We supply schools and labs with teaching electronics from a catalogue. Teachers ask for a desktop AI robot arm that pupils can talk to, program and open up.

1. A small arm with five driven axes, to match our course. It carries a head with screen, camera, microphone and speaker, and grips nothing.
2. It turns over at least 240°, reaches a quarter turn within 1.2 s, and nods at least 50° each way. It can hold the head's nodding axis 150 mm out from the base's centre for as long as a talk lasts.
3. The visible face is at least 24 mm across.
4. The base fits a 180 mm circle. Upright, the arm is at most 350 mm tall. It weighs at most 500 g, so that a pupil can carry it.
5. It stands loose on a desk and never tips through its own movement. Some labs will want to fix it with their standard brackets for 20 mm, slot 6 aluminium profile, without drilling.
6. The head survives 3.5 N from the side and, when over the base, a 6 N pat from above.
7. It runs on our 6 V, 36 W adapter (5.5 x 2.1 mm plug, centre positive). The same plug is on our 12 V adapters, and some bought ones are reversed; neither may reach the electronics. Programming is by USB-C.
8. Use is indoors and dry.
9. We need 200 a year, at a works cost of €220 or less. One-off tooling may not pass €2,000 in all.
10. We are an electronics assembler with two people at a bench and hand tools. They must be able to test sections before joining them.

# The design

**What a stretched arm asks of the shoulder**

The 150 mm reach and the steady hold decide most of this design. I choose 93 mm from shoulder to elbow and 96 mm from elbow to nodding axis. With the shoulder at its 75° limit and the forearm level, the nodding axis is 93 sin 75° + 96 = 186 mm out.

My first mass budget is 340 g. Thin printed walls come out solid, though, and with leads and board parts I expect about 430 g, so I calculate with that. I put 37 g in the upper arm, 43 g in the elbow, 37 g in the forearm and 56 g in the head. The shoulder then holds 0.14 sin(shoulder) + 0.084 sin(shoulder + elbow) N m, at most 0.22 N m. The elbow holds 0.084 N m.

**A motor on every joint**

Hobby servos of standard size weigh about 55 g, so five take 275 g of the 500 g allowed. Five micro bus servos of 23 x 12 x 24 mm weigh 3 x 13 + 20 + 22 = 81 g. They contain gears, position sensor and driver, and they share one data line.

I count a third of stall torque as steady rating:

- Shoulder: 0.69 N m stall, 0.23 rated, 0.22 needed.
- Elbow: 0.44 stall, 0.147 rated, 0.084 needed.
- Yaw, roll and pitch: 0.23 stall, 0.077 rated. The head asks at most 0.056 x 9.81 x 0.027 = 0.015 N m of pitch.

The elbow's type would be cheaper at the shoulder, but at 150 mm reach with the forearm level the shoulder needs 0.165 N m. Moving the outer three motors into the base, with belts, would save about 0.04 N m at that reach, and the smaller servo would do. But each belt would have to cross every joint before its own, with pulleys and tensioners to fit and set at the bench.

**Four feet and no ballast**

At full stretch the centre of mass lies 0.22 / (0.43 x 9.81) = 52 mm from the yaw axis. Three feet of 80 mm radius put the nearest tipping line 47 mm out, and the arm falls over. Stretched to the 180 mm circle they reach about 52 mm, which leaves nothing for starting and stopping. Four feet of 80 mm radius put the line 62 mm out. The 10 mm margin is worth 0.04 N m, against about 0.02 N m from the 300°/s² ramp. That leaves little for a touch on the head, so the controller must stop the nodding axis 150 mm out, where the margin is 17 mm. The model has no such stop yet.

Ballast to resist 2 N pressing down on the nodding axis at that stop would weigh about 170 g and break the mass limit. Instead the feet are 60 mm lengths of the 20 x 20 profile that the labs' brackets fit. They are sawn to length and need no tooling of their own. An M3 screw and slot nut hold each one in the drum.

**Nineteen shells without a mould**

There are nineteen different plastic shapes. Even at €2,000 a mould that is €38,000, or €190 on each of the first 200 arms. They are filament prints. PETG serves up to the elbow. Beyond it, where each gram has the longest lever on the shoulder, I use ABS, which is a sixth lighter.

Printing asks for flat faces to stand on, and for fits that forgive. I allow for two prints differing by 0.3 to 0.4 mm over a screw pattern. So the arm cover has one round pilot and one in a slot, and its clearance holes are coarse. Holes that carry horn torque are drilled.

**Bearings that find the motor's axis**

A servo's output bearing alone shouldn't carry an overhung arm. Shoulder, elbow and roll each get a 15 x 21 x 4 mm ball bearing on the servo's axis. Pressed into a printed seat, it would sit off the servo's axis and the two supports would fight. So the inner ring is pressed on a journal with eight crush ribs, and the outer ring lies in 0.2 mm of epoxy a side. The epoxy sets after the horn is screwed on.

Yaw has a 30 x 37 x 4 mm bearing, because horn and leads must pass through it side by side. The pitch joint carries only the head, so the horn's rim runs in a reamed 12.1 mm bore.

**Getting power past the joints**

At stall the servos and controller draw 1 + 1.2 + 1 + 1 + 1 + 0.7 = 5.9 A. One chain of leads would put all of it through a 3 A plug. The inlet board therefore feeds three fused branches: yaw (1 A), shoulder and elbow (2.2 A), and roll, pitch and controller (2.7 A). Its transistor switch stays off on a reversed adapter or one of over 6.8 V.

Two leads must cross the yaw joint. A slip ring wants the axis, where the servo stands. So the leads lie in a trough round the servo, turn up, and run back under the turning hub. The bend rolls along at half the turret's speed. At the other joints the leads hang in free loops, with a tie on each side so that plugs feel no pull.

**Keeping the weight over the base**

The upper arm passes beside the turret, its inner face 23.8 mm from the yaw axis. The forearm steps back to 5 mm from that axis, and the head's barrel lies 5 mm to the other side. The upper arm is a channel 7.4 mm deep under a 6.4 mm cover, with 5.6 mm floors at its ends for side loads.

The neck strut is 21 x 10 mm with a channel for the lead. With 3.5 N on the head its root sees 3.5 x 63.5 = 222 N mm. Over a section modulus of about 100 mm³ that is roughly 2 MPa.

**A head that opens from behind**

The controller rides in the barrel, so the camera and screen ribbons cross no joint. It is screwed to the rear cap and slides out with it. The leads are long enough to plug it in outside. Screen, camera and speaker are bought and glued into seats.

**Building and repair**

Two couplers in the upper arm part the harness. Base with turret, elbow with forearm, and head are each built and tested alone. The order is feet and base, hub with bearing, turret, upper arm, elbow with forearm, couplers and cover, strut, then head. Assembly takes hand tools, a soldering iron for five brass inserts, epoxy and cable ties. The turret cap comes off with five screws while the arm stays on.

**Check against the brief**

- Five axes: met. The head holds screen, camera and speaker, and a microphone on the controller.
- Turn: met, 270°. Nod: met, 60° each way.
- Quarter turn: 0.75 s at 120°/s leaves 0.45 s for starting and stopping; to be tested.
- Reach: met. The links allow 186 mm, and the controller must stop the nodding axis at 150 mm against tipping. Steady hold: 0.22 of 0.23 N m on paper at full stretch, and within that limit at most 0.14 sin 75° + 0.084 x (150 - 93 sin 75°) / 96 = 0.19 N m. The supplier must confirm the shoulder servo, so this is to be tested, over a whole talk for heat.
- Face: the window is 26.5 mm; the display's maker must confirm a lit circle of at least 24 mm.
- Base circle: met, 161 mm. Height: met, 310 mm upright.
- Mass: about 430 g estimated, inside 500 g; to be weighed.
- No tipping by itself: to be tested. At full stretch the estimated masses hold it by only 10 mm at rest, starting or stopping uses up about half of that, and a touch of about 0.3 N on the head tips it. With the controller's stop at 150 mm the centre of mass stays within 0.19 / (0.43 x 9.81) = 45 mm. Starting or stopping then uses up about 5 mm of 17 mm, and tipping takes 0.43 x 9.81 x (62 - 45) / (150 - 62) = 0.8 N on the nodding axis. The stop must be programmed before release, and it needs power: an arm that is switched off can still sink through full stretch. Where pupils handle it, it should be bracketed down. Many will stand loose all the same, so before release the arm must pass a test of being knocked over on the desk.
- Brackets: met; over 30 mm of each foot stands free.
- Head loads: the strut's 2 MPa compares with 15 MPa or so for ABS across printed layers. The servos fall short. At 150 mm reach the side load puts 3.5 x 0.15 = 0.53 N m on yaw, which stalls at 0.23. With the forearm level above the base, the pat puts 6 x 0.096 = 0.58 N m on the elbow, which stalls at 0.44. Upright, with the forearm rolled a quarter turn, the side load puts 3.5 x 0.216 = 0.76 N m on the shoulder, which stalls at 0.69. All three are forced back, so the supplier must show that their gears bear it, or they need slipping horns; the whole chain of joints is to be tested. Upright and loose, the arm tips at about 0.43 x 9.81 x 62 / 270 = 1 N from the side, so the full 3.5 N only arises when it is held or bracketed. Lifting the arm by its head means about 4.2 N, more than the 3.5 N asked, so it is carried by the base. Pupils will still grab the head, so before release the joints must also pass a test of lifting and jerking the whole arm by it.
- Adapter: met at work, with 1.9 of 6 A. When everything stalls only 0.1 A is spare, on unconfirmed servo currents: they must be measured, or the controller must limit torque. Wrong adapters: to be tested. USB-C: met, through the rear cap.
- Indoor use: met; the joints have no seals.
- Sections tested apart: met.
- Cost and tooling: not costed; quotes and bench hours for 200 a year must be added up against €220 an arm and €2,000 of tooling before release. Printed shells, sawn feet and bought servos serve them.

Two weak points remain. There are no brakes, so the arm sinks without power and is parked folded. A power cut in mid-move stays open: the fall must prove harmless, or the shoulder needs a brake. The bearings are bonded, so changing one means breaking its epoxy.

design.py (build123d, millimetres) builds the pieces and their assembly, and ends with product, the parts list, where each made piece names the folder of its shop programs. Its other words: bodies: what moves as one, the first standing still; joins: how the copies of a body hold; joints: a tree, each at 0 in the pose drawn; cables: drawn only; order: each copy with the way it comes from, and how far; show: about six seconds of the product at work; yearly: how many are made in a year; spec: the ratings, loads, sizes and flows of such a product; drives: what moves each axis; tools: tool points with their payload. Part 1 of 3:

FILE: design.py
"""Five-axis desktop companion arm: printed shells, five micro bus servos, a head with screen and camera."""

import math
from collections import namedtuple

from build123d import *


# ---------------------------------------------------------------- axes
# Each link is drawn in its own frame, arm upright: the head looks along -x, the upper arm lies at -y.
YAW, SHOULDER, ELBOW, ROLL, PITCH = 42.5, 34.5, -66, 6.5, 22.5
HOME = 45  # middle of the yaw range: the head looks away from the inlet
YAW_LIMIT, SHOULDER_LIMIT, ELBOW_LIMIT, ROLL_LIMIT, PITCH_LIMIT = 135, 75, 110, 90, 60  # each way
SHOULDER_Z = 53  # J2 above the underside of the base
UPPER_L = 93  # J2 to J3
FOREARM_Y = -5  # J4 beside J1
FOREARM_L = 96  # J3 to J5
HEAD_Y, HEAD_Z = 10, 27  # the barrel's axis beside J4 and above J5

# ---------------------------------------------------------------- supply, and what the controller allows
VOLTS, STALL_AMPS, SHOULDER_AMPS, CONTROLLER_AMPS = 6, 1, 1.2, 0.7
RAMP = 300  # degrees a second squared at J2 and J3, starting and stopping

# ---------------------------------------------------------------- fits of printed pieces
GAP = 0.4  # between links
SLIP = 0.2  # a side, where pieces push together
CRUSH, CRUSH_RIB_D, CRUSH_RIBS = 0.2, 1.6, 8  # on the diameter, over the ribs of a journal that a bearing is pressed on to
BOND = 0.2  # epoxy round and under an outer ring; it sets after the horn is screwed on, so the bearing lies on its servo's axis
NIP = 0.4  # left open under a clamp, so that it bears on its ring
LEAD = 0.4  # lead-in chamfers
WALL = 1.6
THIN = 1.3
WAY = 5.5  # holes that a bus plug passes
PAIR_WAY = 8  # their length where it passes beside another lead
WAY_R = 0.8  # on edges that a lead bends over

# ---------------------------------------------------------------- leads and their ties
LEAD_D, WIRE_D, RIBBON_T = 2, 1, 0.3
COIL_R, WIRE_COIL_R = 6.2, 8  # turns of slack
TIE_W, TIE_T, TIE_HEAD = 2.5, 1, (5, 4.7, 3.6)  # cable tie 2.5 x 100
ANCHOR_T, ANCHOR_L, TIE_PLAY = 2.4, 7, 1  # the strip that leads are tied to, and the room in the slots round it
COUPLER_W, COUPLER_L, COUPLER_WALL = 7, 6, 0.6  # takes a bus plug at each end

# ---------------------------------------------------------------- screws
Screw = namedtuple("Screw", "d length head_d head_h hole pilot")
HORN_SCREW = Screw(1.6, 5, 3.2, 1.3, 1.7, None)  # ISO 7045, in drilled holes, which carry the torque
NECK_SCREW = HORN_SCREW._replace(length=10)
DRIVE_STUD = Screw(1.6, 3, 3, 1.6, None, None)  # ISO 4762: its head is a driving pin
HUB_SCREW = Screw(2, 6, 4, 1.6, 2.3, None)  # ISO 7045
BEZEL_SCREW = Screw(1.6, 4, 3, 0.7, 2, None)  # ISO 7046
FOOT_SCREW = Screw(3, 10, 5.6, 2.4, 3.3, None)  # ISO 7045
LONG_FOOT_SCREW = FOOT_SCREW._replace(length=16)
RING_SCREW = Screw(2.9, 9.5, 5.5, 2.4, 3.5, 2.5)  # pan head, self-tapping, in coarse holes
COVER_SCREW = Screw(2, 8, 3.8, 1.7, 2.6, 1.7)  # pan head, self-tapping, in coarse holes (ISO 273)
SMALL_SCREW = Screw(1.7, 6, 3.2, 1.4, 2, 1.4)  # pan head, self-tapping
BOARD_SCREW = SMALL_SCREW._replace(length=5)
SHELL_SCREW = Screw(1.7, 6, 3.4, 0.85, 2, 1.4)  # countersunk, self-tapping
HEAD_PLAY = 0.5  # counterbores over the head
DRIVER_D = 4.2  # holes that pass a small screw and its driver
INSERT_D, INSERT_L = 2.6, 2.5  # heat-set, M1.6
HUB_INSERT_D, HUB_INSERT_L = 3, 4  # heat-set, M2

# ---------------------------------------------------------------- micro bus servo, 23 x 12 x 24
# Its origin is the outer face of the horn; the case lies at -z, its long end at -x.
CASE_SHORT, CASE_LONG, CASE_W = 6.5, 16.5, 12
COLLAR_Z, CASE_TOP, EAR_TOP, EAR_Z, CASE_BOTTOM = -4, -9, -12, -14, -28
CASE_SEAMS = (-15, -24)
COLLAR_D, GEAR_D, GEAR_X = 11.5, 5, -6
EAR_L, EAR_W, EAR_R = 4, 9, 2
EAR_HOLES = (CASE_SHORT + EAR_L / 2, -CASE_LONG - EAR_L / 2)
SPLINE_D, SPLINE_ROOT, SPLINE_TEETH, SPLINE_TOP, SPLINE_PLAY, SHAFT_L = 4, 3.5, 20, -1, 0.04, 6
HORN_D, HORN_T, HORN_PCD = 12, 3.5, 7
PLUG_X, PLUG_Z = -1, -21  # a bus socket in each side
PLUG_W, PLUG_T, PLUG_OUT, PLUG_IN, PLUG_KEY, PLUG_GRIP = 4.2, 2.6, 2.6, 2, 0.6, 0.04
POCKET_W = CASE_W + 2 * SLIP
HORN_WEB, HORN_GRIP = 1.6, 2.4  # a link's floor under the horn screws, and its pocket for the horn
HORN_BORE = HORN_PCD + HORN_SCREW.head_d + HEAD_PLAY
RIB = 1.8  # cheeks that hold a case by its sides
POST_W, POST_L = 7, 5  # posts that the ears are screwed to

# ---------------------------------------------------------------- ball bearings
Bearing = namedtuple("Bearing", "bore inner outer d width")
YAW_BEARING = Bearing(30, 32.4, 34.6, 37, 4)  # 6706
JOINT_BEARING = Bearing(15, 16.8, 19, 21, 4)  # 6702

# ---------------------------------------------------------------- feet: profile 20 x 20, slot 6
FOOT, FOOT_R, FOOT_BORE = 20, 1, 4.2
SLOT_W, SLOT_LIP, SLOT_BEVEL, SLOT_INSIDE, SLOT_DEPTH, FOOT_WEB = 6.2, 1.6, 0.4, 11.5, 6.1, 1.5
FOOT_TIP = 80
FOOT_L = 60
PAD_L, PAD_W, PAD_T, PAD_R = 10, 18, 0.5, 1  # rubber under each tip
NUT_L, NUT_W, NUT_T, NUT_BEVEL, NUT_NECK, NUT_R = 10, 5.8, 3.1, 1, 1.3, 2.6  # hammer nut M3

# ---------------------------------------------------------------- base
DRUM_D, DRUM_H = 56, 24
SOCKET_W, SOCKET_H, SOCKET_FLAT, SOCKET_TOE, TOE_H, SOCKET_R = 24.4, 22.4, 35, 47.5, 6.5, 0.6
RING_TOP, RING_BEVEL_Z, RING_TOP_D = 37, 31, 41.5
RING_PCD, RING_BORE, RING_SEAT_Z, RING_SCREWS = 47.5, 6, 31, 6
FOOT_SEAT_Z = 25.4
FOOT_BOSS_D, FOOT_BOSS_WAY = 5.6, 6.4  # the drum's two bosses, and their holes in the ring, under the heads
RIM_D, RIM_Z = 53.2, 28  # the drum's spigot inside the ring
YAW_BEARING_Z = 26
YAW_FLOAT = 0.3  # epoxy round the bearing, which settles on the servo's axis before it sets
YAW_SEAT_D, YAW_SEAT_TOP = YAW_BEARING.d + 2 * (YAW_FLOAT + THIN), YAW_BEARING_Z + YAW_BEARING.width - NIP
LIP_T, RING_RUN = 2, 0.5  # the ring's lip over the bearing, and its gap round what turns
ROOM, ROOM_H = 2 * (FOOT_TIP - FOOT_L - WALL), 21  # square room between the feet
FLOOR_T, FLOOR_SCREW_R, FLOOR_BOSS_D, CRADLE_END = 1.4, 15.9, 5.6, -18  # bottom cover
YAW_HORN_Z, YAW_END_PLAY = 29.6, 0.4  # the spline stops short of the horn's floor
YAW_SERVO_Z = YAW_HORN_Z - YAW_END_PLAY
INLET_Z, INLET_T = 4.8, 1.2  # inlet board, x toward the socket
JACK_TONGUE, SWITCH_TONGUE, INLET_REACH, INLET_FRONT, INLET_SIDE = 12.2, 9.4, 27.2, -8, -23
INLET_HOLES = ((-5.2, -9.6), (3, 12))
YAW_BUS, ARM_BUS, HEAD_BUS = (0, -19.5), (-4, 12.3), (0, 18.5)  # its sockets for the three branches
JACK_WINDOW_Z, SWITCH_WINDOW_Z, FINGER_W, FINGER_R = 17.4, 16, 14, 24.5
JACK_L, JACK_PROUD, JACK_PEG, JACK_PEG_D = 12, 0.6, 3, 2  # pin 1 and the peg behind the mouth, which stands out of the drum
BOARD_HOLE, BOARD_BOSS_D, BOARD_R, BOARD_PLAY = 2.2, 4.6, 1, 0.3  # both boards
# The two leads to the arm lie side by side in a trough round the yaw servo, turn up and run back under the clamp disc.
# That bend rolls along the trough at half the turret's speed, and nothing else flexes
TROUGH_R, TROUGH_W, TROUGH_Z, TROUGH_T, FENCE_Z = 13.1, 2 * (LEAD_D + SLIP), 9.6, 1.2, 19
TROUGH_IN, TROUGH_OUT = TROUGH_R - TROUGH_W / 2, TROUGH_R + TROUGH_W / 2
ANCHOR_ANGLE, ANCHOR_SKEW, ANCHOR_Z, BEND_ANGLE = 42, 12, 13, -57  # from the inlet: the tie, and the bend with J1 in the middle of its range
SERVICE_COIL_AT, SERVICE_PITCH = (-0.2, 14.3), 4.3  # still slack under the tie, to plug the leads with the bottom cover off

# ---------------------------------------------------------------- turret
TURRET_D, TURRET_BORE, TURRET_TOP = 39, 35, 66
CAP_TOP, CAP_BEVEL_Z, CAP_TOP_D, CAP_R = 70, 67.6, 32.5, 2
TURRET_SCREW_ANGLES, TURRET_LOW_Z, TURRET_HIGH_Z = (-150, -30, 30, 150), 38.8, 63.4
CAP_SLOT_AT, CAP_SLOT_L, CAP_SLOT_W, CAP_SLOT_ANGLE = (-3.5, -6.5), 11, 4, -30
BOSS_D, SHOULDER_BOSS = 28.5, 23.4
HUB_D, HUB_TOP, HUB_SPLIT_Z, DISC_T, DISC_BORE = 34, 32.4, 28.4, 2, 18  # hub and clamp disc
DISC_SCREW_R, DISC_SEAT_Z, HUB_WAY_R, HUB_WAY_W, HUB_ANCHOR_Z = 12, 30.4, 11.2, 4.4, 37.4
DISC_Z = YAW_BEARING_Z - DISC_T
COLLAR_T, COLLAR_W = 2.4, 17  # the walls that tie the hub's lugs in pairs and pilot the turret
SHOULDER_HORN = 18  # from J1
CAP_POST_ROOT = (2, 7)  # beside the slot
LUG_W, LUG_L, LUG_END, SKIRT_H = 5.5, 4.8, 2.4, 1.6  # lugs and skirts inside the shells
FRONT_CHEEK, REAR_CHEEK = 4, 3  # how far the ribs overlap a case

# ---------------------------------------------------------------- upper arm
ARM_Y = SHOULDER_BOSS + GAP  # its inner face
ARM_T, COVER_T, COVER_FLAT, CROWN_R = 7.4, 6.4, 16.2, 9
BORDER_W, BORDER_H, COVER_RIM = 1.1, 0.7, 0.6  # the bevel round the flat, and the upright rim
ARM_RELIEF_W, ARM_RELIEF_T = 2, 2.6  # the inner edges fall back between the two round hubs
COVER_SCREW_X, COVER_SCREW_PITCH, COVER_SEAT = 10.7, 40, 2.4
COVER_BOSS_D, COVER_PILOT_D, COVER_PILOT_H = 6.6, 4.4, 1
COVER_SOCKET_D, COVER_SOCKET_H, COVER_SLIDE = COVER_PILOT_D + 2 * SLIP, COVER_PILOT_H + SLIP, 0.8  # the slotted socket is so much longer
ARM_WAYS = (((1, 26), 130), ((6, 56), 90))  # where the leads come in and go out, and the slots' angles
ARM_WAY_L, ARM_WAY_W = 12, 6
ARM_TURN_R, ARM_TURN_Z = 7, 69  # the leads' turn under the cover
ARM_ANCHORS = ((-5, 39), (ARM_TURN_R, 67))  # where they are tied to the floor
COUPLERS_X, COUPLERS_Z, LEDGE_H = -6.45, 58.6, 1.2  # between the two ties
ARM_WALL, ARM_FLOOR, ARM_END, ARM_END_T = 3.2, ANCHOR_T, 14, 5.6  # sides, floor and solid ends, which bear a side load on the head

# ---------------------------------------------------------------- elbow
TUBE_D = 33  # elbow and roll housing
TUBE_BORE = TUBE_D - 2 * 1.7
ELBOW_TOP, ROLL_SEAM = 19, 23
ELBOW_BOTTOM, ELBOW_BEVEL = -17, 2
ELBOW_BOSS = ARM_Y + FOREARM_Y - GAP
ELBOW_SCREW_Z, ELBOW_FRONT_WAY, ELBOW_REAR_WAY = 16.4, 3.5, 4.5
ELBOW_HORN, ROLL_HORN_Z = 15, 26

# ---------------------------------------------------------------- forearm
ROLL_TOP, ROLL_CAP_TOP, ROLL_CAP_R, ROLL_SCREW_Z = 55, 59.5, 2, 52.3
STRUT_W, STRUT_OUT, STRUT_IN, STRUT_R, BULGE_Z = 21, 22, 12, 4, 26
RECESS_D, RECESS_DEPTH, NECK_SCREW_ANGLE = 15.2, 6.6, -20
NECK_JOURNAL_D, STUD_BORE, STUD_DEPTH, DRILL_POINT = 14, 3.05, 2, 118
PANEL_W, PANEL_TOP = 14, 89.5
PANEL_T, PANEL_FLARE, PANEL_LAND, CHANNEL_W, CHANNEL_TOP = 2, 0.8, 0.6, 13, 85
ROLL_WAY_Z, STRUT_WAY_Z, STRUT_WAY_L = 43, 78, 10

# ---------------------------------------------------------------- head
BARREL_D, BARREL_FRONT, HEAD_REAR = 38, -34.4, 22
BARREL_BORE = BARREL_D - 2 * THIN
BEZEL_D, BEZEL_T, BEZEL_RIM, BEZEL_R, WINDOW_D = 42, 4, 2, 1.3, 26.5
BEZEL_SCREW_X, REAR_SCREW_X = -31.2, 17.6
BEZEL_END = -28.4
REAR_T, REAR_R = 1.4, 1
GRILLE_X, GRILLE_D, GRILLE_SLOTS, GRILLE_PITCH, GRILLE_W = -7, 18, 5, 3.6, 1.6
VENT_X, VENT_ANGLE, VENT_SLOTS, VENT_PITCH, VENT_W, VENT_SLANT = -11.7, 16.5, (3, 6.6, 3), 2.2, 1.2, 50
ROOT_X, ROOT_D, ROOT_SPLIT, ROOT_END, ROOT_BORE, ROOT_SEAT, ROOT_BLEND = 1.5, 9, 23, 27.4, 6.4, 25, 2
STEM_Z = (ROOT_SPLIT + ROOT_END) / 2
ANTENNA_L, STEM_D, TIP_D, TIP_L, ANTENNA_LEAN = 40.4, 3.2, 5.6, 5.8, 3
POD_W, POD_FRONT, POD_TOP, POD_BOTTOM, POD_R = 22, -19.4, 7.6, -10.4, 0.8
SADDLE_BLEND = 1.5
POD_BEVEL, POD_LAND = 3.1, 1
POD_BOSS_D, POD_BOSS, SCOOP_D, SCOOP_X, SCOOP_Z = 20.8, 16.4, 24, 2.5, 1.3
SCOOP_FLOOR = POD_W / 2 - LEAD
SLEEVE_D, SLEEVE_END = 17, STRUT_IN + HEAD_Y - GAP
SLEEVE_BORE = 12.1  # reamed: the plain bearing of J5, in which the horn's rim runs
SLEEVE_MOUTH = NECK_JOURNAL_D + 2 * SLIP  # drilled
LENS_Z, LENS_COLLAR_D, LENS_COLLAR_L, LENS_COLLAR_R, LENS_RIM_D, LENS_RIM_L, LENS_OPEN = -3.4, 13.6, 7, 1, 9.8, 2, 5.8
PITCH_HORN = -18.6  # from the head's middle
POD_SCREWS_AT, POD_LUG = ((-16, -6.9), (-16, 3), (18.8, -6.9)), 4.2  # from the far side
SADDLE_SCREW_AT, SADDLE_LUG = (-14.5, -7.4), 2.6  # up from the pod, on the near side
HATCH_FRONT, HATCH_STEP, HATCH_REAR, HATCH_NECK, HATCH_W = -17, -11.5, 10, 9.2, 14  # from the pod into the barrel
SCREEN_D, SCREEN_T, SCREEN_DEPTH, SCREEN_TAB_W, SCREEN_TAB = 29, 2.2, 1.4, 9, 16
CAMERA_W, CAMERA_T, CAMERA_LENS_D, CAMERA_LENS_L = 8, 3, 7, 7.5
SPEAKER_D, SPEAKER_H, SPEAKER_OPEN, SPEAKER_CUP, SPEAKER_TRAY, SPEAKER_RIM = 20, 4, 16.8, 10, 2.5, 1
SPEAKER_Z, SPEAKER_SEAT = 14.3, 0.7  # above the barrel's axis
BOARD_Z, BOARD_T = HEAD_Z - 5.5, 1  # controller
BOARD_FRONT, BOARD_REAR, BOARD_W, BOARD_NECK_X, BOARD_NECK_W = -27.5, 20.2, 32, 14, 26
BOARD_HOLES = ((11, -10), (11, 10))
SCREEN_SOCKET, CAMERA_SOCKET, BUS_SOCKET, SPEAKER_SOCKET = (-14, 9), (-2, 0), (8.5, 0), (3.5, 12.2)
RAIL_L, RAIL_GRIP, SHELF_T = 8, 1.2, 5.5
USB_W, USB_H, USB_Z = 13.2, 7.4, 1.6  # opening for the grip of a USB-C plug
POD_ANCHOR, HEAD_COIL_AT = (-11, 0.4), (3.5, -2, 8.2)  # where the lead from the strut is tied, and the controller's slack
POD_WAYS = (((-13, 6.5), (-3.1, POD_W / 2)), ((-16.2, -10), (-3.1, 3.4)), ((-13, -10), (-7.6, 0)))  # in the floor: for plug, tie and lead

CUT = Mode.SUBTRACT


# ---------------------------------------------------------------- features, along the z of the active locations
def rod(d, z0, z1, mode=Mode.ADD):
    with Locations((0, 0, (z0 + z1) / 2)):
        Cylinder(d / 2, abs(z1 - z0), mode=mode)


def cone(d0, d1, z0, z1, mode=Mode.ADD):
    with Locations((0, 0, (z0 + z1) / 2)):
        Cone(*((d0 / 2, d1 / 2) if z1 > z0 else (d1 / 2, d0 / 2)), abs(z1 - z0), mode=mode)


def bar(xs, ys, zs, mode=Mode.ADD):
    with Locations(tuple(sum(span) / 2 for span in (xs, ys, zs))):
        Box(*(abs(b - a) for a, b in (xs, ys, zs)), mode=mode)


def across(width, middle=0):
    return middle - width / 2, middle + width / 2


def bore(d, mouth, floor):
    """A round seat with a lead-in at its mouth."""
    rod(d, mouth, floor, CUT)
    cone(d + 2 * LEAD, d, mouth, mouth + math.copysign(LEAD, floor - mouth), CUT)


def spigot(d, root, end):
    """A round pilot with a lead-in at its end."""
    bevel = end - math.copysign(LEAD, end - root)
    rod(d, root, bevel)
    cone(d, d - 2 * LEAD, bevel, end)


def screw_hole(screw, through, sunk=0):
    """Clearance for a pan-head screw, with a counterbore if it is sunk."""
    rod(screw.hole, 0, -through, CUT)
    if sunk:
        rod(screw.head_d + HEAD_PLAY, 0, sunk, CUT)


def countersink(through):
    rod(SHELL_SCREW.hole, 0, -through, CUT)
    cone(SHELL_SCREW.head_d + SLIP, SHELL_SCREW.d, 0, -SHELL_SCREW.head_h - SLIP / 2, CUT)


def pilot_hole(screw):
    rod(screw.pilot, 0, -screw.length - 0.6, CUT)


def horn_seat(screws, depth):
    """Pocket for a horn, its screw holes and their common counterbore."""
    bore(HORN_D + SLIP, -HORN_GRIP, 0)
    rod(HORN_BORE, HORN_WEB, depth, CUT)
    with Locations(*screws):
        screw_hole(HORN_SCREW, HORN_WEB)


def bearing_seat(mouth, depth):
    """Seat that a 6702 is bonded into, and the bore behind its shoulder; the mouth faces +z."""
    bore(JOINT_BEARING.d + 2 * BOND, mouth, mouth - JOINT_BEARING.width - BOND)
    rod(JOINT_BEARING.outer, mouth, mouth - depth, CUT)


def journal(bearing, root, end, ribs_end):
    """A journal whose ribs are crushed by the inner ring, and so take up the printer's error."""
    spigot(bearing.bore - SLIP, root, end)
    with PolarLocations((bearing.bore + CRUSH - CRUSH_RIB_D) / 2, CRUSH_RIBS):
        spigot(CRUSH_RIB_D, root, ribs_end)


def bearing_spigot(face):
    """Journal for a 6702 round a horn, with a land for the inner ring; face is the link's."""
    journal(JOINT_BEARING, face, -HORN_GRIP, face - GAP - JOINT_BEARING.width - LEAD)
    rod(JOINT_BEARING.inner, face, face - GAP)


def lugs(angles, d, z0, z1):
    """Blocks for radial screws, inside a bore; they are trimmed round by the piece's outline."""
    with Locations(*[Rot(0, 0, angle) for angle in angles]):
        bar((d / 2 - LUG_L, d / 2), across(LUG_W), (z0, z1))


def anchor(leads):
    """A strip that leads are tied to, at the place of the tie, with the tie's way round it."""
    face, half, wide, slot = LEAD_D / 2, leads * LEAD_D / 2, across(TIE_W + TIE_PLAY), TIE_T + TIE_PLAY
    bar(across(2 * half), across(ANCHOR_L), (face, face + ANCHOR_T))
    for side in (1, -1):
        bar((side * half, side * (half + slot)), wide, (face, face + ANCHOR_T), CUT)
    bar(across(2 * (half + slot)), wide, (face + ANCHOR_T, face + ANCHOR_T + slot), CUT)


def frame(origin, x_dir, z_dir):
    return Location(Plane(origin, x_dir, z_dir))


def on_lead(at, along, away):
    """The place of a tie: y along its lead, its head opposite to away."""
    x_dir = Vector(along).cross(Vector(away))
    return frame(at, x_dir, x_dir.cross(Vector(along)))


def radial(d, z, angles):
    return [Rot(0, 0, angle) * frame((d / 2, 0, z), (0, 0, 1), (1, 0, 0)) for angle in angles]


# ---------------------------------------------------------------- frames and seats
BASE = Pos(0, 0, PAD_T)
TURRET = BASE * Rot(0, 0, YAW)
UPPER_ARM = TURRET * Pos(0, 0, SHOULDER_Z) * Rot(0, SHOULDER, 0)
ELBOW_LINK = UPPER_ARM * Pos(0, FOREARM_Y, UPPER_L) * Rot(0, ELBOW, 0)
FOREARM = ELBOW_LINK * Rot(0, 0, ROLL)
HEAD = FOREARM * Pos(0, HEAD_Y, FOREARM_L) * Rot(0, PITCH, 0)
FLOOR = Rot(0, 0, HOME)  # bottom cover, inlet board and yaw servo lie diagonally between the feet
SIDE = Location(Plane.XZ)  # z toward the upper arm's side
BARREL = frame((0, 0, HEAD_Z), (0, 1, 0), (1, 0, 0))  # z along the barrel, to the rear
LENS = frame((POD_FRONT, 0, LENS_Z), (0, 1, 0), (-1, 0, 0))

# Each servo in the link that carries its case, and each horn in the link that it is screwed to
YAW_SERVO = Pos(0, 0, YAW_SERVO_Z)
YAW_HORN = Pos(0, 0, YAW_HORN_Z) * Rot(0, 0, 45)
SHOULDER_SERVO = frame((0, -SHOULDER_HORN, SHOULDER_Z), (0, 0, 1), (0, -1, 0))
ELBOW_SERVO = frame((0, -ELBOW_HORN, 0), (0, 0, -1), (0, -1, 0))
ROLL_SERVO = ROLL_HORN = frame((0, 0, ROLL_HORN_Z), (0, 1, 0), (0, 0, -1))
PITCH_SERVO = frame((0, PITCH_HORN, 0), (-1, 0, 0), (0, -1, 0))
ARM_HORNS = (SIDE * Pos(0, 0, SHOULDER_HORN), SIDE * Pos(0, UPPER_L, ELBOW_HORN - FOREARM_Y))
NECK_HORN = SIDE * Pos(0, FOREARM_L, -HEAD_Y - PITCH_HORN) * Rot(0, 0, NECK_SCREW_ANGLE - 90)
NECK_WEB = STRUT_OUT - RECESS_DEPTH + HEAD_Y + PITCH_HORN

HORN_HOLES = [Location(), *PolarLocations(HORN_PCD / 2, 4)]
HORN_SCREWS = [hole * Pos(0, 0, HORN_WEB) for hole in HORN_HOLES]
YAW_SCREWS = HORN_SCREWS[1:]  # no centre screw: the bearing holds the hub, and the spline floats in the horn
ROLL_HOLES = HORN_HOLES[:3] + HORN_HOLES[4:]  # the elbow servo's post stands where the fifth would be
ROLL_SCREWS = [hole * Pos(0, 0, HORN_WEB) for hole in ROLL_HOLES]
NECK_HOLES = [NECK_HORN * hole for hole in HORN_HOLES[:2]]
NECK_SCREWS = [hole * Pos(0, 0, NECK_WEB) for hole in NECK_HOLES]
NECK_STUDS = [NECK_HORN * hole for hole in HORN_HOLES[2::2]]
EARS_FRONT = [Pos(x, 0, EAR_TOP) for x in EAR_HOLES]  # screws from the output's side: short end, long end
EARS_BACK = [Pos(x, 0, EAR_Z) * Rot(180, 0, 0) for x in EAR_HOLES]
PLUGS = [frame((PLUG_X, side * CASE_W / 2, PLUG_Z), (1, 0, 0), (0, side, 0)) for side in (1, -1)]
USED_PLUGS = [PLUGS[1:], PLUGS, PLUGS[1:], PLUGS, PLUGS]  # a branch ends at J1 and at J3

FEET = [Rot(0, 0, 90 * k) for k in range(4)]
RING_SEATS = [Rot(0, 0, 90 + 360 / RING_SCREWS * k) * Pos(RING_PCD / 2, 0, RING_SEAT_Z) for k in range(RING_SCREWS)]
LONG_FOOT_SEATS = RING_SEATS[::3]  # two of the six heads bear on bosses of the drum and hold feet; they don't touch the ring
RING_TAPPED = [seat for k, seat in enumerate(RING_SEATS) if k % 3]
FOOT_SEATS = [foot * Pos(RING_PCD / 2, 0, FOOT_SEAT_Z) for foot in FEET[::2]]
FLOOR_SEATS = [foot * Pos(FLOOR_SCREW_R, 0, 0) * Rot(180, 0, 0) for foot in FEET]
TONGUES = ((Rot(0, 0, 0), JACK_TONGUE), (Rot(0, 0, 90), SWITCH_TONGUE))
INLET_SEATS = [Pos(x, y, INLET_Z + INLET_T) for x, y in INLET_HOLES]
DISC_SEATS = [Rot(0, 0, angle) * Pos(DISC_SCREW_R, 0, DISC_SEAT_Z) for angle in (60, 180, 300)]
DISC_INSERTS = [seat * Pos(0, 0, HUB_SPLIT_Z - NIP - DISC_SEAT_Z) for seat in DISC_SEATS]
TURRET_LOW_SEATS = radial(TURRET_D, TURRET_LOW_Z, TURRET_SCREW_ANGLES)
TURRET_HIGH_SEATS = radial(TURRET_D, TURRET_HIGH_Z, TURRET_SCREW_ANGLES)
COVER_SEATS = [Pos(x, UPPER_L / 2 + k * COVER_SCREW_PITCH, COVER_SEAT) for x in across(2 * COVER_SCREW_X) for k in (-1, 0, 1)]
COVER = SIDE * Pos(0, 0, ARM_Y + ARM_T)
COVER_BOSSES = [seat * Pos(0, 0, -COVER_SEAT) for seat in COVER_SEATS]  # on the seam
SLOT_PILOT, ROUND_PILOT = COVER_BOSSES[3:5]  # the middle one locates the cover, and the one in a slot along the arm clocks it
TUBE_SCREW_ANGLES = (0, 180)
ELBOW_SEATS = radial(TUBE_D, ELBOW_SCREW_Z, TUBE_SCREW_ANGLES)
ROLL_SEATS = radial(TUBE_D, ROLL_SCREW_Z, TUBE_SCREW_ANGLES)
BEZEL_SEATS = radial(BARREL_D, BEZEL_SCREW_X, TUBE_SCREW_ANGLES)  # these three in the barrel's frame
INSERT_SEATS = radial(BARREL_BORE - 2 * SLIP, BEZEL_SCREW_X, TUBE_SCREW_ANGLES)
REAR_SEATS = radial(BARREL_D, REAR_SCREW_X, TUBE_SCREW_ANGLES)
POD_SEATS = [frame((x, POD_W / 2, z), (1, 0, 0), (0, 1, 0)) for x, z in POD_SCREWS_AT]
SADDLE_SEAT = Pos(*SADDLE_SCREW_AT, POD_TOP - SADDLE_LUG) * Rot(180, 0, 0)
ROOTS = [Pos(ROOT_X, 0, HEAD_Z) * Rot(0, ANTENNA_LEAN, 0) * Rot(0, 0, turn) * SIDE for turn in (0, 180)]
BOARD_SEATS = [Pos(x, y, BOARD_Z + BOARD_T) for x, y in BOARD_HOLES]
SPEAKER = Pos(GRILLE_X, 0, HEAD_Z + SPEAKER_Z)
SCOOP = SIDE * Pos(SCOOP_X, SCOOP_Z, 0)
SCREEN_X = BARREL_FRONT - BEZEL_T + SCREEN_DEPTH

# The couplers stand on edge, back to back
COUPLER_BACK, COUPLER_FRONT = PLUG_T / 2 + COUPLER_WALL, PLUG_T / 2 + PLUG_KEY + COUPLER_WALL
COUPLER_Y = -ARM_Y - ARM_FLOOR - COUPLER_W / 2
COUPLERS = [Pos(COUPLERS_X + side * COUPLER_BACK, COUPLER_Y, COUPLERS_Z) * Rot(0, 0, -90 * side) for side in (1, -1)]
COUPLER_SOCKETS = [Rot(0, turn, 0) * Pos(0, 0, COUPLER_L / 2) for turn in (180, 0)]  # from the shoulder, to the elbow

# A tie on each side of every joint takes the pull and the flexing off the plugs: to anchors in drum, hub, upper arm and pod,
# and as stops inside the other walls that the leads leave
DRUM_TIE = Rot(0, 0, ANCHOR_ANGLE) * Pos(TROUGH_R, 0, ANCHOR_Z) * Rot(0, 0, -ANCHOR_SKEW) * on_lead((0, 0, 0), (0, -1, 0), (0, 0, -1))
HUB_TIE = on_lead((HUB_WAY_R + (HUB_WAY_W - LEAD_D) / 2, 0, HUB_ANCHOR_Z), (0, 0, 1), (1, 0, 0))
POD_TIE = on_lead((*POD_ANCHOR, LENS_Z - CAMERA_W / 2 - SLIP - LEAD_D / 2), (0, 1, 0), (1, 0, 0))  # under the camera's way in
ARM_LEAD_Y = -ARM_Y - ARM_FLOOR - LEAD_D / 2
ARM_TIES = [on_lead((x, ARM_LEAD_Y, z), (0, 0, heading), (0, 1, 0)) for (x, z), heading in zip(ARM_ANCHORS, (1, -1))]
CAP_TIE = on_lead((-8.8, -2.2, 63.8), (2, -7, 6), (-10, -2, 1))
FRONT_TIE = on_lead((-13, 1, 2.8), (9, 3, -4), (-4, -1, -9))
REAR_TIE = on_lead((12, 0.8, 1.8), (7, -2, 7), (7, -2, -7))
ROLL_TIE = on_lead((12, 0, 45), (-9, 0, 5), (5, 3, 8))
STRUT_TIE = on_lead((0, -17.8, 69), (0, 0, 1), (-1, 0, 0))


# ---------------------------------------------------------------- base
def foot_slot():
    """Corners of the profile's upper slot, from right to left."""
    top, floor, web = FOOT / 2, FOOT / 2 - SLOT_DEPTH, FOOT_WEB / math.sqrt(2)
    right = [(SLOT_W / 2 + SLOT_BEVEL, top), (SLOT_W / 2, top - SLOT_BEVEL), (SLOT_W / 2, top - SLOT_LIP),
             (SLOT_INSIDE / 2, top - SLOT_LIP), (SLOT_INSIDE / 2, SLOT_INSIDE / 2 + web), (floor - web, floor)]
    return right + [(-x, y) for x, y in reversed(right)]


def make_foot():
    with BuildPart() as foot:
        with BuildSketch(Plane.YZ):
            RectangleRounded(FOOT, FOOT, FOOT_R)
            with PolarLocations(0, 4):
                Polygon(*reversed(foot_slot()), align=None, mode=CUT)
            Circle(FOOT_BORE / 2, mode=CUT)
        extrude(amount=FOOT_L)
    return foot.part


def make_foot_pad():
    with BuildPart() as pad:
        with BuildSketch():
            RectangleRounded(PAD_L, PAD_W, PAD_R)
        extrude(amount=PAD_T)
    return pad.part


def make_base_drum():
    floor_z, past_servo = TROUGH_Z - TROUGH_T, JACK_TONGUE / 2 + SLIP
    with BuildPart() as drum:
        rod(DRUM_D, 0, DRUM_H)
        spigot(RIM_D, DRUM_H, RIM_Z)
        for plane in (Plane.XZ, Plane.YZ):  # sloped sockets
            with BuildSketch(plane, mode=Mode.PRIVATE) as side:
                Polygon((-SOCKET_TOE, 0), (SOCKET_TOE, 0), (SOCKET_TOE, TOE_H), (SOCKET_FLAT, SOCKET_H), (-SOCKET_FLAT, SOCKET_H), (-SOCKET_TOE, TOE_H), align=None)
            with BuildPart() as sockets:
                extrude(side.sketch, amount=SOCKET_W / 2, both=True)
                fillet(sockets.edges().filter_by(lambda e: e.center().Z > 0), SOCKET_R)
        with Locations(*FEET):
            bar((FOOT_TIP - FOOT_L, FOOT_TIP), across(FOOT + 2 * SLIP), (0, FOOT), CUT)
        bar(across(ROOM), across(ROOM), (0, ROOM_H), CUT)
        with PolarLocations(FLOOR_SCREW_R, len(FEET)):
            rod(FLOOR_BOSS_D, FLOOR_T, FOOT / 2)
            bar((0, FLOOR_BOSS_D / 2), across(FLOOR_BOSS_D), (FLOOR_T, FOOT / 2))
        with Locations(FLOOR):  # windows for the supply socket and the switch
            bar((ROOM / 2, DRUM_D), across(JACK_TONGUE + 2 * SLIP), (0, JACK_WINDOW_Z), CUT)
            bar(across(SWITCH_TONGUE + 2 * SLIP), (ROOM / 2, DRUM_D), (0, SWITCH_WINDOW_Z), CUT)
            bar(across(FINGER_W), (FINGER_R, DRUM_D), (0, SWITCH_WINDOW_Z), CUT)
        rod(YAW_SEAT_D, RIM_Z, YAW_SEAT_TOP)
        bore(YAW_BEARING.d + 2 * YAW_FLOAT, YAW_SEAT_TOP, YAW_BEARING_Z)  # 6706
        rod(YAW_BEARING.outer, DISC_Z - GAP, RIM_Z, CUT)
        with BuildPart():  # the trough's floor and outer wall, beside the servo
            rod(2 * (TROUGH_OUT + WALL), floor_z, FOOT / 2)
            bar(across(ROOM), across(ROOM), (FOOT / 2, ROOM_H))
            with Locations(FLOOR):
                bar(across(DRUM_D), (-past_servo, DRUM_D), (0, ROOM_H), CUT)
        rod(2 * TROUGH_OUT, TROUGH_Z, RIM_Z, CUT)
        with BuildPart():  # its inner fence
            rod(2 * TROUGH_IN, floor_z, FENCE_Z)
            with Locations(FLOOR):
                bar(across(DRUM_D), (-past_servo, DRUM_D), (0, ROOM_H), CUT)
        rod(2 * (TROUGH_IN - TROUGH_T), FLOOR_T, ROOM_H, CUT)
        with BuildPart():  # the floor runs on between servo and supply socket, to the anchor's block
            rod(2 * TROUGH_OUT, floor_z, TROUGH_Z)
            with Locations(FLOOR):
                bar((0, DRUM_D), (-past_servo, TROUGH_R * math.sin(math.radians(ANCHOR_ANGLE))), (0, ROOM_H), Mode.INTERSECT)
            rod(2 * (TROUGH_IN + SLIP), 0, ROOM_H, CUT)
        with BuildPart():
            with Locations(FLOOR * DRUM_TIE):
                bar((-LEAD_D, ROOM / 2), across(ANCHOR_L), (LEAD_D / 2, LEAD_D / 2 + ANCHOR_T + TIE_T + TIE_PLAY))
            bar(across(ROOM), across(ROOM), (0, ROOM_H), Mode.INTERSECT)
        with Locations(FLOOR * DRUM_TIE):
            anchor(2)
        with Locations(*LONG_FOOT_SEATS):  # bosses that stand clear in the ring
            rod(FOOT_BOSS_D, DRUM_H - RING_SEAT_Z, 0)
            screw_hole(FOOT_SCREW, RING_SEAT_Z - FOOT)
        with Locations(*FOOT_SEATS):
            screw_hole(FOOT_SCREW, FOOT_SEAT_Z - FOOT, sunk=RIM_Z)
            bar((0, RING_BORE), across(FOOT_SCREW.head_d + HEAD_PLAY), (0, RIM_Z), CUT)
        with Locations(*RING_TAPPED):
            pilot_hole(RING_SCREW)
        with Locations(*FLOOR_SEATS):
            pilot_hole(SHELL_SCREW)
    return drum.part


def make_bottom_cover():
    with BuildPart() as cover:
        with BuildSketch():
            RectangleRounded(ROOM - 2 * SLIP, ROOM - 2 * SLIP, FOOT_R, rotation=HOME)
        extrude(amount=FLOOR_T)
        for turn, width in TONGUES:  # sills of the two windows, which carry the board's tongues
            with Locations(turn):
                bar((ROOM / 2, DRUM_D / 2), across(width), (0, FLOOR_T))
                bar((INLET_REACH - WALL, DRUM_D / 2), across(width), (0, INLET_Z))
        rod(DRUM_D, 0, INLET_Z, Mode.INTERSECT)
        posts = (-CASE_LONG - SLIP - EAR_L, CASE_SHORT + SLIP + EAR_L)
        bar(posts, across(POST_W), (FLOOR_T, YAW_SERVO_Z + EAR_Z))
        bar((CRADLE_END, posts[1]), across(POCKET_W + 2 * THIN), (FLOOR_T, INLET_Z - SLIP))  # the cradle ties the posts together
        bar((-CASE_LONG - SLIP, CASE_SHORT + SLIP), across(POCKET_W), (YAW_SERVO_Z + CASE_BOTTOM - SLIP, YAW_SERVO_Z), CUT)
        with BuildPart(mode=CUT):  # the post at the short end is rounded, for the leads that roll past it
            bar((0, DRUM_D), across(POST_W), (INLET_Z, ROOM_H))
            rod(2 * TROUGH_IN, 0, ROOM_H, CUT)
        with Locations((DRUM_D / 2 + JACK_PROUD - JACK_PEG, 0)):
            rod(JACK_PEG_D, INLET_Z - THIN, INLET_Z, CUT)
        with Locations(*INLET_HOLES):
            rod(BOARD_BOSS_D, FLOOR_T, INLET_Z)
        with Locations(*[YAW_SERVO * ear for ear in EARS_FRONT], *INLET_SEATS):
            pilot_hole(SMALL_SCREW)
        with Locations(*[FLOOR.inverse() * seat for seat in FLOOR_SEATS]):
            countersink(FLOOR_T)
    return cover.part


def make_inlet_board():
    with BuildPart() as board:
        with BuildSketch() as outline:
            Rectangle(ROOM - 2 * BOARD_PLAY, ROOM - 2 * BOARD_PLAY, rotation=HOME)
            for turn, width in TONGUES:
                with Locations(turn):
                    Rectangle(INLET_REACH, width, align=(Align.MIN, Align.CENTER))
            fillet(outline.vertices(), BOARD_R)
            with Locations((INLET_FRONT, INLET_SIDE)):
                Rectangle(DRUM_D, DRUM_D, align=Align.MIN, mode=Mode.INTERSECT)
            with PolarLocations(FLOOR_SCREW_R, len(FEET), start_angle=HOME):
                Circle(FLOOR_BOSS_D / 2 + BOARD_PLAY, mode=CUT)
                Rectangle(FLOOR_BOSS_D, FLOOR_BOSS_D + 2 * BOARD_PLAY, align=(Align.MIN, Align.CENTER), mode=CUT)
            for end, width in ((CASE_SHORT, CASE_W), (CASE_SHORT + SLIP + EAR_L, POST_W)):  # round the servo and its post
                with Locations((end + LEAD, 0)):
                    RectangleRounded(DRUM_D, width + 2 * LEAD, 2 * LEAD, align=(Align.MAX, Align.CENTER), mode=CUT)
            with Locations(*INLET_HOLES):
                Circle(BOARD_HOLE / 2, mode=CUT)
        extrude(outline.faces().sort_by(SortBy.AREA)[-1], amount=INLET_T)
    return board.part


def make_top_ring():
    skirt, lip_z = RIM_D / 2 + SLIP, YAW_BEARING_Z + YAW_BEARING.width
    hem, underside = DRUM_H + SLIP, RIM_Z  # it is screwed solid on the drum's rim
    with BuildPart() as ring:
        with BuildSketch(Plane.XZ):
            Polygon((skirt, hem), (DRUM_D / 2, hem), (DRUM_D / 2, RING_BEVEL_Z), (RING_TOP_D / 2, RING_TOP), (0, RING_TOP), (0, underside), (skirt, underside), align=None)
        revolve(axis=Axis.Z)
        rod(TURRET_D + 2 * RING_RUN, lip_z + LIP_T, RING_TOP, CUT)
        rod(HUB_D + 2 * RING_RUN, underside, RING_TOP, CUT)
        bore(YAW_SEAT_D + 2 * SLIP, underside, lip_z)  # its lip lies on the outer ring of the 6706 and backs up the bond
        with Locations(*RING_TAPPED):
            screw_hole(RING_SCREW, RING_SEAT_Z - RIM_Z)
            rod(RING_BORE, 0, RING_TOP, CUT)
        with Locations(*LONG_FOOT_SEATS):
            rod(RING_BORE, 0, RING_TOP, CUT)
            rod(FOOT_BOSS_WAY, underside - RING_SEAT_Z, 0, CUT)
            cone(FOOT_BOSS_WAY, RING_BORE, 0, SLIP, CUT)  # it leads the screw's head in
            bar((-RING_BORE, 0), across(FOOT_BOSS_WAY), (underside - RING_SEAT_Z, lip_z - RING_SEAT_Z), CUT)
    return ring.part


# ---------------------------------------------------------------- turret
def hub_way():
    """The slot for the two leads that rise through the yaw bearing."""
    with BuildSketch() as slot:
        with Locations((HUB_WAY_R, 0)):
            SlotOverall(PAIR_WAY, HUB_WAY_W, rotation=90)
    return slot.sketch


def make_clamp_disc():
    with BuildPart() as disc:
        rod(YAW_BEARING.inner, DISC_Z, YAW_BEARING_Z)
        journal(YAW_BEARING, YAW_BEARING_Z, HUB_SPLIT_Z - NIP, HUB_SPLIT_Z - NIP)  # 6706
        rod(DISC_BORE, 0, HUB_SPLIT_Z, CUT)
        bar((0, HUB_WAY_R), across(PAIR_WAY), (0, HUB_SPLIT_Z), CUT)
        extrude(hub_way(), amount=HUB_SPLIT_Z, mode=CUT)
        chamfer(disc.faces().sort_by(Axis.Z)[0].inner_wires()[0].edges(), WAY_R)
        with Locations(*DISC_INSERTS):
            rod(HUB_INSERT_D, 0, -HUB_INSERT_L, CUT)
    return disc.part


def make_yaw_hub():
    plug_d, shoulder, top = TURRET_BORE - 2 * SLIP, YAW_BEARING_Z + YAW_BEARING.width, TURRET_LOW_Z + LUG_END
    with BuildPart() as hub:
        rod(plug_d, HUB_TOP, top)
        rod(plug_d - 2 * COLLAR_T, HUB_TOP, top, CUT)
        bar(across(plug_d), across(COLLAR_W), (HUB_TOP, top), Mode.INTERSECT)
        lugs(TURRET_SCREW_ANGLES, plug_d, HUB_TOP, top)
        with BuildPart(mode=Mode.INTERSECT):
            spigot(plug_d, HUB_TOP, top)
        rod(HUB_D, shoulder + LEAD, HUB_TOP)
        rod(YAW_BEARING.inner, shoulder, HUB_TOP)
        journal(YAW_BEARING, shoulder, HUB_SPLIT_Z, HUB_SPLIT_Z)  # 6706
        spigot(JOINT_BEARING.bore, shoulder, YAW_HORN_Z - HORN_GRIP)
        with Locations(YAW_HORN):
            horn_seat(YAW_SCREWS, HUB_TOP - YAW_HORN_Z)
        extrude(hub_way(), amount=HUB_TOP, mode=CUT)
        bar((HUB_WAY_R + HUB_WAY_W / 2, plug_d / 2 - COLLAR_T / 2), across(2 * LEAD_D), (HUB_TOP, top))
        with Locations(HUB_TIE):
            anchor(2)
        with Locations(*DISC_SEATS):
            screw_hole(HUB_SCREW, DISC_SEAT_Z - HUB_SPLIT_Z, sunk=HUB_TOP - DISC_SEAT_Z)
        with Locations(*TURRET_LOW_SEATS):
            pilot_hole(SHELL_SCREW)
    return hub.part


def cheeks(xs):
    """Four ribs that hold a servo's case by its sides, in the servo's frame."""
    for side in (1, -1):
        ys = (side * POCKET_W / 2, side * (POCKET_W / 2 + RIB))
        bar(xs, ys, (CASE_TOP - FRONT_CHEEK, TUBE_D))
        bar(xs, ys, (CASE_BOTTOM + REAR_CHEEK, CASE_BOTTOM - TUBE_D))


def make_turret():
    with BuildPart() as turret:
        rod(TURRET_D, HUB_TOP, TURRET_TOP)
        with Locations(Pos(0, 0, SHOULDER_Z) * SIDE):
            spigot(BOSS_D, 0, SHOULDER_BOSS)
        rod(DRUM_D, HUB_TOP, TURRET_TOP, Mode.INTERSECT)  # the boss is flat under the cap
        bore(TURRET_BORE, HUB_TOP, SHOULDER_Z)
        bore(TURRET_BORE, TURRET_TOP, SHOULDER_Z)
        with BuildPart():
            with Locations(SHOULDER_SERVO):
                cheeks((HUB_TOP - SHOULDER_Z, CASE_SHORT))
                bar((HUB_TOP - SHOULDER_Z, -CASE_LONG - SLIP), across(POCKET_W), (EAR_TOP, TUBE_D))  # post in front of the servo's lower ear
            rod(TURRET_D - WALL, 0, TURRET_TOP, Mode.INTERSECT)
        with Locations(SHOULDER_SERVO):
            bearing_seat(SHOULDER_BOSS - SHOULDER_HORN, SHOULDER_BOSS - SHOULDER_HORN - COLLAR_Z)
        with Locations(SHOULDER_SERVO * EARS_BACK[1]):  # driven through a notch in the rear rim, which the top ring hides
            pilot_hole(SMALL_SCREW)
            bar((-DRIVER_D, DRIVER_D / 2), across(DRIVER_D), (0, TURRET_D), CUT)
        with Locations(SHOULDER_SERVO * EARS_BACK[0]):  # the upper ear's screw is driven through the rear wall
            rod(DRIVER_D, 0, TURRET_D, CUT)
        with Locations(*TURRET_LOW_SEATS, *TURRET_HIGH_SEATS):
            countersink((TURRET_D - TURRET_BORE) / 2 + LEAD)
    return turret.part

def make_turret_cap():
    plug_d, ceiling = TURRET_BORE - 2 * SLIP, CAP_TOP - WALL
    with BuildPart() as cap:
        rod(TURRET_D, TURRET_TOP, CAP_BEVEL_Z)
        cone(TURRET_D, CAP_TOP_D, CAP_BEVEL_Z, CAP_TOP)
        fillet(cap.edges().filter_by(GeomType.CIRCLE).sort_by(Axis.Z)[1:], CAP_R)
        spigot(plug_d, TURRET_TOP, TURRET_TOP - SKIRT_H)
        rod(plug_d - 2 * WALL, 0, ceiling, CUT)
        with BuildPart():
            lugs(TURRET_SCREW_ANGLES, plug_d, TURRET_HIGH_Z - LUG_END, ceiling)
            rod(plug_d, 0, ceiling, Mode.INTERSECT)
        with BuildSketch(Plane.XY.offset(CAP_TOP)):
            with Locations(CAP_SLOT_AT):
                SlotOverall(CAP_SLOT_L, CAP_SLOT_W, rotation=CAP_SLOT_ANGLE)
        extrude(amount=-WALL, mode=CUT)
        fillet(cap.faces().sort_by(Axis.Z)[-1].inner_wires()[0].edges(), WAY_R)
        with BuildSketch(Plane.XZ.offset(SHOULDER_HORN + EAR_TOP)):  # post in front of the shoulder servo's upper ear; it leans in under the slot
            (near, far), tip, sole = CAP_POST_ROOT, -LUG_W / 2, SHOULDER_Z + CASE_SHORT + SLIP
            Polygon((tip, sole), (far, sole), (far, ceiling), (near, ceiling), (tip, ceiling + tip - near), align=None)
        extrude(amount=POST_L)
        with Locations(SHOULDER_SERVO * EARS_BACK[0]):
            pilot_hole(SMALL_SCREW)
        with Locations(*TURRET_HIGH_SEATS):
            pilot_hole(SHELL_SCREW)
    return cap.part


# ---------------------------------------------------------------- upper arm
def make_upper_arm():
    with BuildPart() as arm:
        with BuildSketch(Plane.XZ.offset(ARM_Y)):
            SlotCenterPoint((0, UPPER_L / 2), (0, UPPER_L), BOSS_D)
        extrude(amount=ARM_T)
        with BuildPart(mode=CUT):
            with BuildSketch():
                edge, face = BOSS_D / 2, -ARM_Y
                Polygon((edge, face), (edge - ARM_RELIEF_W, face), (edge, face - ARM_RELIEF_T), align=None)
                mirror(about=Plane.YZ)
            extrude(amount=UPPER_L, dir=(0, 0, 1))
            with Locations(SIDE, SIDE * Pos(0, UPPER_L)):
                rod(BOSS_D - SLIP, 0, ARM_Y + ARM_T, CUT)
        for floor, short in ((ARM_END_T, 0), (ARM_FLOOR, ARM_END + BOSS_D / 2 - ARM_WALL)):  # room for the leads
            with BuildSketch(Plane.XZ.offset(ARM_Y + floor)):
                SlotCenterPoint((0, UPPER_L / 2), (0, UPPER_L - short), BOSS_D - 2 * ARM_WALL)
            extrude(amount=ARM_T, mode=CUT)
        with BuildSketch(Plane.XZ.offset(ARM_Y)):
            for at, angle in ARM_WAYS:
                with Locations(at):
                    SlotOverall(ARM_WAY_L, ARM_WAY_W, rotation=angle)
        extrude(amount=ARM_FLOOR, mode=CUT)
        fillet(arm.edges(Select.LAST).filter_by(Plane.XZ), WAY_R)
        with BuildSketch(Plane.XZ.offset(ARM_Y)):  # a slot for a tie on each side of the leads
            with Locations(*ARM_ANCHORS), GridLocations(2 * LEAD_D + TIE_T + SLIP, 0, 2, 1):
                Rectangle(TIE_T + SLIP, TIE_W + 2 * SLIP)
        extrude(amount=ARM_FLOOR, mode=CUT)
        with Locations((COUPLERS_X, -ARM_Y - ARM_FLOOR, COUPLERS_Z)):  # the couplers lie between the side, a rib and two ledges
            half = COUPLER_BACK + COUPLER_FRONT + SLIP
            bar((half, half + THIN), (0, ARM_FLOOR - ARM_T), across(COUPLER_L + 2 * (SLIP + THIN)))
            for end in (1, -1):
                bar(across(2 * half), (0, -LEDGE_H), across(THIN, end * (COUPLER_L / 2 + SLIP + THIN / 2)))
        with Locations(*[COVER * boss for boss in COVER_BOSSES]):
            rod(COVER_BOSS_D, -ARM_T + ARM_FLOOR, 0)
        with Locations(COVER * ROUND_PILOT):
            rod(COVER_SOCKET_D, 0, -COVER_SOCKET_H, CUT)
        for width, depth, mode in ((COVER_BOSS_D, ARM_T - ARM_FLOOR, Mode.ADD), (COVER_SOCKET_D, COVER_SOCKET_H, CUT)):
            with BuildSketch(Plane(COVER * SLOT_PILOT)):
                SlotCenterToCenter(COVER_SLIDE, width, rotation=90)
            extrude(amount=-depth, mode=mode)
        for horn in ARM_HORNS:
            face = ARM_Y + horn.position.Y
            with Locations(horn):
                bearing_spigot(face)
                horn_seat(HORN_SCREWS, face + ARM_T)
        with Locations(*[COVER * seat for seat in COVER_SEATS]):
            pilot_hole(COVER_SCREW)
    return arm.part


def crown(wall):
    """Half of the arm cover's section, a wall's thickness inside its skin."""
    with BuildSketch() as half:
        with BuildLine():
            rim, flat = (BOSS_D / 2 - wall, COVER_RIM), (COVER_FLAT / 2 - wall / 3, COVER_T - wall)
            border = (flat[0] + BORDER_W, flat[1] - BORDER_H)
            RadiusArc(border, rim, CROWN_R - wall)
            Polyline(border, flat, (0, flat[1]), (0, 0), (rim[0], 0), rim)
        make_face()
    return Plane.XZ * half.sketch


def make_arm_cover():
    with BuildPart() as cover:
        for wall, mode in ((0, Mode.ADD), (THIN, CUT)):
            with BuildPart(mode=mode):
                extrude(crown(wall), amount=UPPER_L / 2, dir=(0, 1, 0))
                revolve(crown(wall), Axis((0, 0, 0), (0, 0, -1)), 90)
                mirror(about=Plane.YZ)
                mirror(about=Plane.ZX.offset(UPPER_L / 2))
        with BuildPart():  # screw bosses under the crown, and the pad that keeps the couplers in
            with Locations(*COVER_SEATS):
                rod(COVER_BOSS_D, -COVER_SEAT, COVER_T)
            bar(across(4 * COUPLER_BACK, COUPLERS_X), across(COUPLER_L, COUPLERS_Z), (ARM_FLOOR + COUPLER_W + SLIP - ARM_T, COVER_T))
            extrude(crown(LEAD) + Rot(0, 0, 180) * crown(LEAD), amount=UPPER_L, dir=(0, 1, 0), mode=Mode.INTERSECT)
        with Locations(ROUND_PILOT, SLOT_PILOT):
            spigot(COVER_PILOT_D, 0, -COVER_PILOT_H)
        with Locations(*COVER_SEATS):
            screw_hole(COVER_SCREW, COVER_SEAT + COVER_PILOT_H, sunk=COVER_T)
    return cover.part


# ---------------------------------------------------------------- elbow
def make_elbow_housing():
    mouth, floor = ELBOW_BOSS - ELBOW_HORN, ELBOW_BOTTOM + WALL
    shoulder = mouth - JOINT_BEARING.width - BOND
    with BuildPart() as elbow:
        rod(TUBE_D, ELBOW_BOTTOM, ELBOW_TOP)
        chamfer(elbow.edges().sort_by(Axis.Z)[0], ELBOW_BEVEL)
        with Locations(SIDE):
            spigot(BOSS_D, 0, ELBOW_BOSS)
        bore(TUBE_BORE, ELBOW_TOP, floor + ELBOW_BEVEL / 2)
        cone(TUBE_BORE, TUBE_BORE - ELBOW_BEVEL, floor + ELBOW_BEVEL / 2, floor, CUT)
        with BuildSketch(Plane.YZ):  # two leads come in at the front
            with Locations((0, ELBOW_FRONT_WAY)):
                SlotOverall(PAIR_WAY, WAY)
        extrude(amount=-TUBE_D, mode=CUT)
        chamfer(elbow.edges(Select.LAST).filter_by(lambda e: math.hypot(e.center().X, e.center().Y) > TUBE_D / 2 - SLIP and abs(e.center().Z - ELBOW_FRONT_WAY) < WAY), WAY_R)
        with BuildPart():
            with Locations(ELBOW_SERVO):
                ribs = (-ELBOW_SCREW_Z + LUG_END + GAP, -floor)
                cheeks(ribs)
                bar(ribs, across(TUBE_D), (shoulder - THIN, mouth))  # the bearing's shoulder
                bar(ribs, across(POCKET_W), (CASE_BOTTOM - SLIP, -TUBE_D))  # the servo's back rest
                bar((CASE_SHORT + SLIP, -floor), across(POST_W), (EAR_TOP, EAR_TOP + POST_L))  # post in front of its ear, and the post's rib
                bar((CASE_SHORT + SLIP, -floor), across(RIB), (EAR_TOP, shoulder))
            rod(TUBE_D - 2 * THIN, ELBOW_BOTTOM, ELBOW_TOP, Mode.INTERSECT)
        with Locations(ELBOW_SERVO):
            bearing_seat(mouth, mouth - COLLAR_Z)
            bar((-ELBOW_TOP, 0), across(SPLINE_D + 2 * GAP), (COLLAR_Z, shoulder), CUT)  # the spline's way down
        with Locations(*[ELBOW_SERVO * ear for ear in EARS_BACK]):  # both driven through the far wall
            pilot_hole(SMALL_SCREW)
            rod(DRIVER_D, 0, TUBE_D, CUT)
        with Locations(*radial(TUBE_D, ELBOW_REAR_WAY, [0])):
            bore(WAY, 0, -2 * WALL)
        with Locations(*ELBOW_SEATS):
            countersink(2 * WALL)
    return elbow.part


def make_elbow_cap():
    plug_d, ceiling = TUBE_BORE - 2 * SLIP, ROLL_SEAM - WALL
    with BuildPart() as cap:
        rod(TUBE_D, ELBOW_TOP, ROLL_SEAM)
        spigot(plug_d, ELBOW_TOP, ELBOW_SCREW_Z - LUG_END)
        rod(plug_d - 2 * THIN, 0, ceiling, CUT)
        bar(across(POCKET_W), (0, TUBE_D), (0, ELBOW_TOP), CUT)  # past the servo
        with BuildPart():
            lugs(TUBE_SCREW_ANGLES, plug_d, ELBOW_SCREW_Z - LUG_END, ceiling)
            rod(plug_d - 2 * LEAD, 0, ceiling, Mode.INTERSECT)
        with Locations(ROLL_HORN):
            bearing_spigot(ROLL_HORN_Z - ROLL_SEAM)
            horn_seat(ROLL_SCREWS, ROLL_HORN_Z - ceiling)
        with Locations(ELBOW_SERVO):  # post in front of the elbow servo's upper ear, and its root in the counterbore
            bar((-ceiling, -CASE_LONG - SLIP), across(POST_W), (EAR_TOP, EAR_TOP + POST_L))
            bar((HORN_WEB - ROLL_HORN_Z, -ceiling), across(POST_W), (EAR_TOP, HORN_BORE / 2 + SLIP - ELBOW_HORN))
        with Locations(ELBOW_SERVO * EARS_BACK[1]):
            pilot_hole(SMALL_SCREW)
            rod(DRIVER_D, 0, TUBE_D, CUT)
        with Locations(*ELBOW_SEATS):
            pilot_hole(SHELL_SCREW)
    return cap.part


# ---------------------------------------------------------------- forearm
def forearm_section(wall):
    """The roll housing with its bulge, a wall's thickness inside its skin."""
    with BuildSketch() as section:
        Circle((TUBE_BORE if wall else TUBE_D) / 2)
        with Locations((0, wall - STRUT_OUT)):
            RectangleRounded(STRUT_W - 2 * wall, STRUT_OUT, STRUT_R - wall, align=(Align.CENTER, Align.MIN))
    return section.sketch
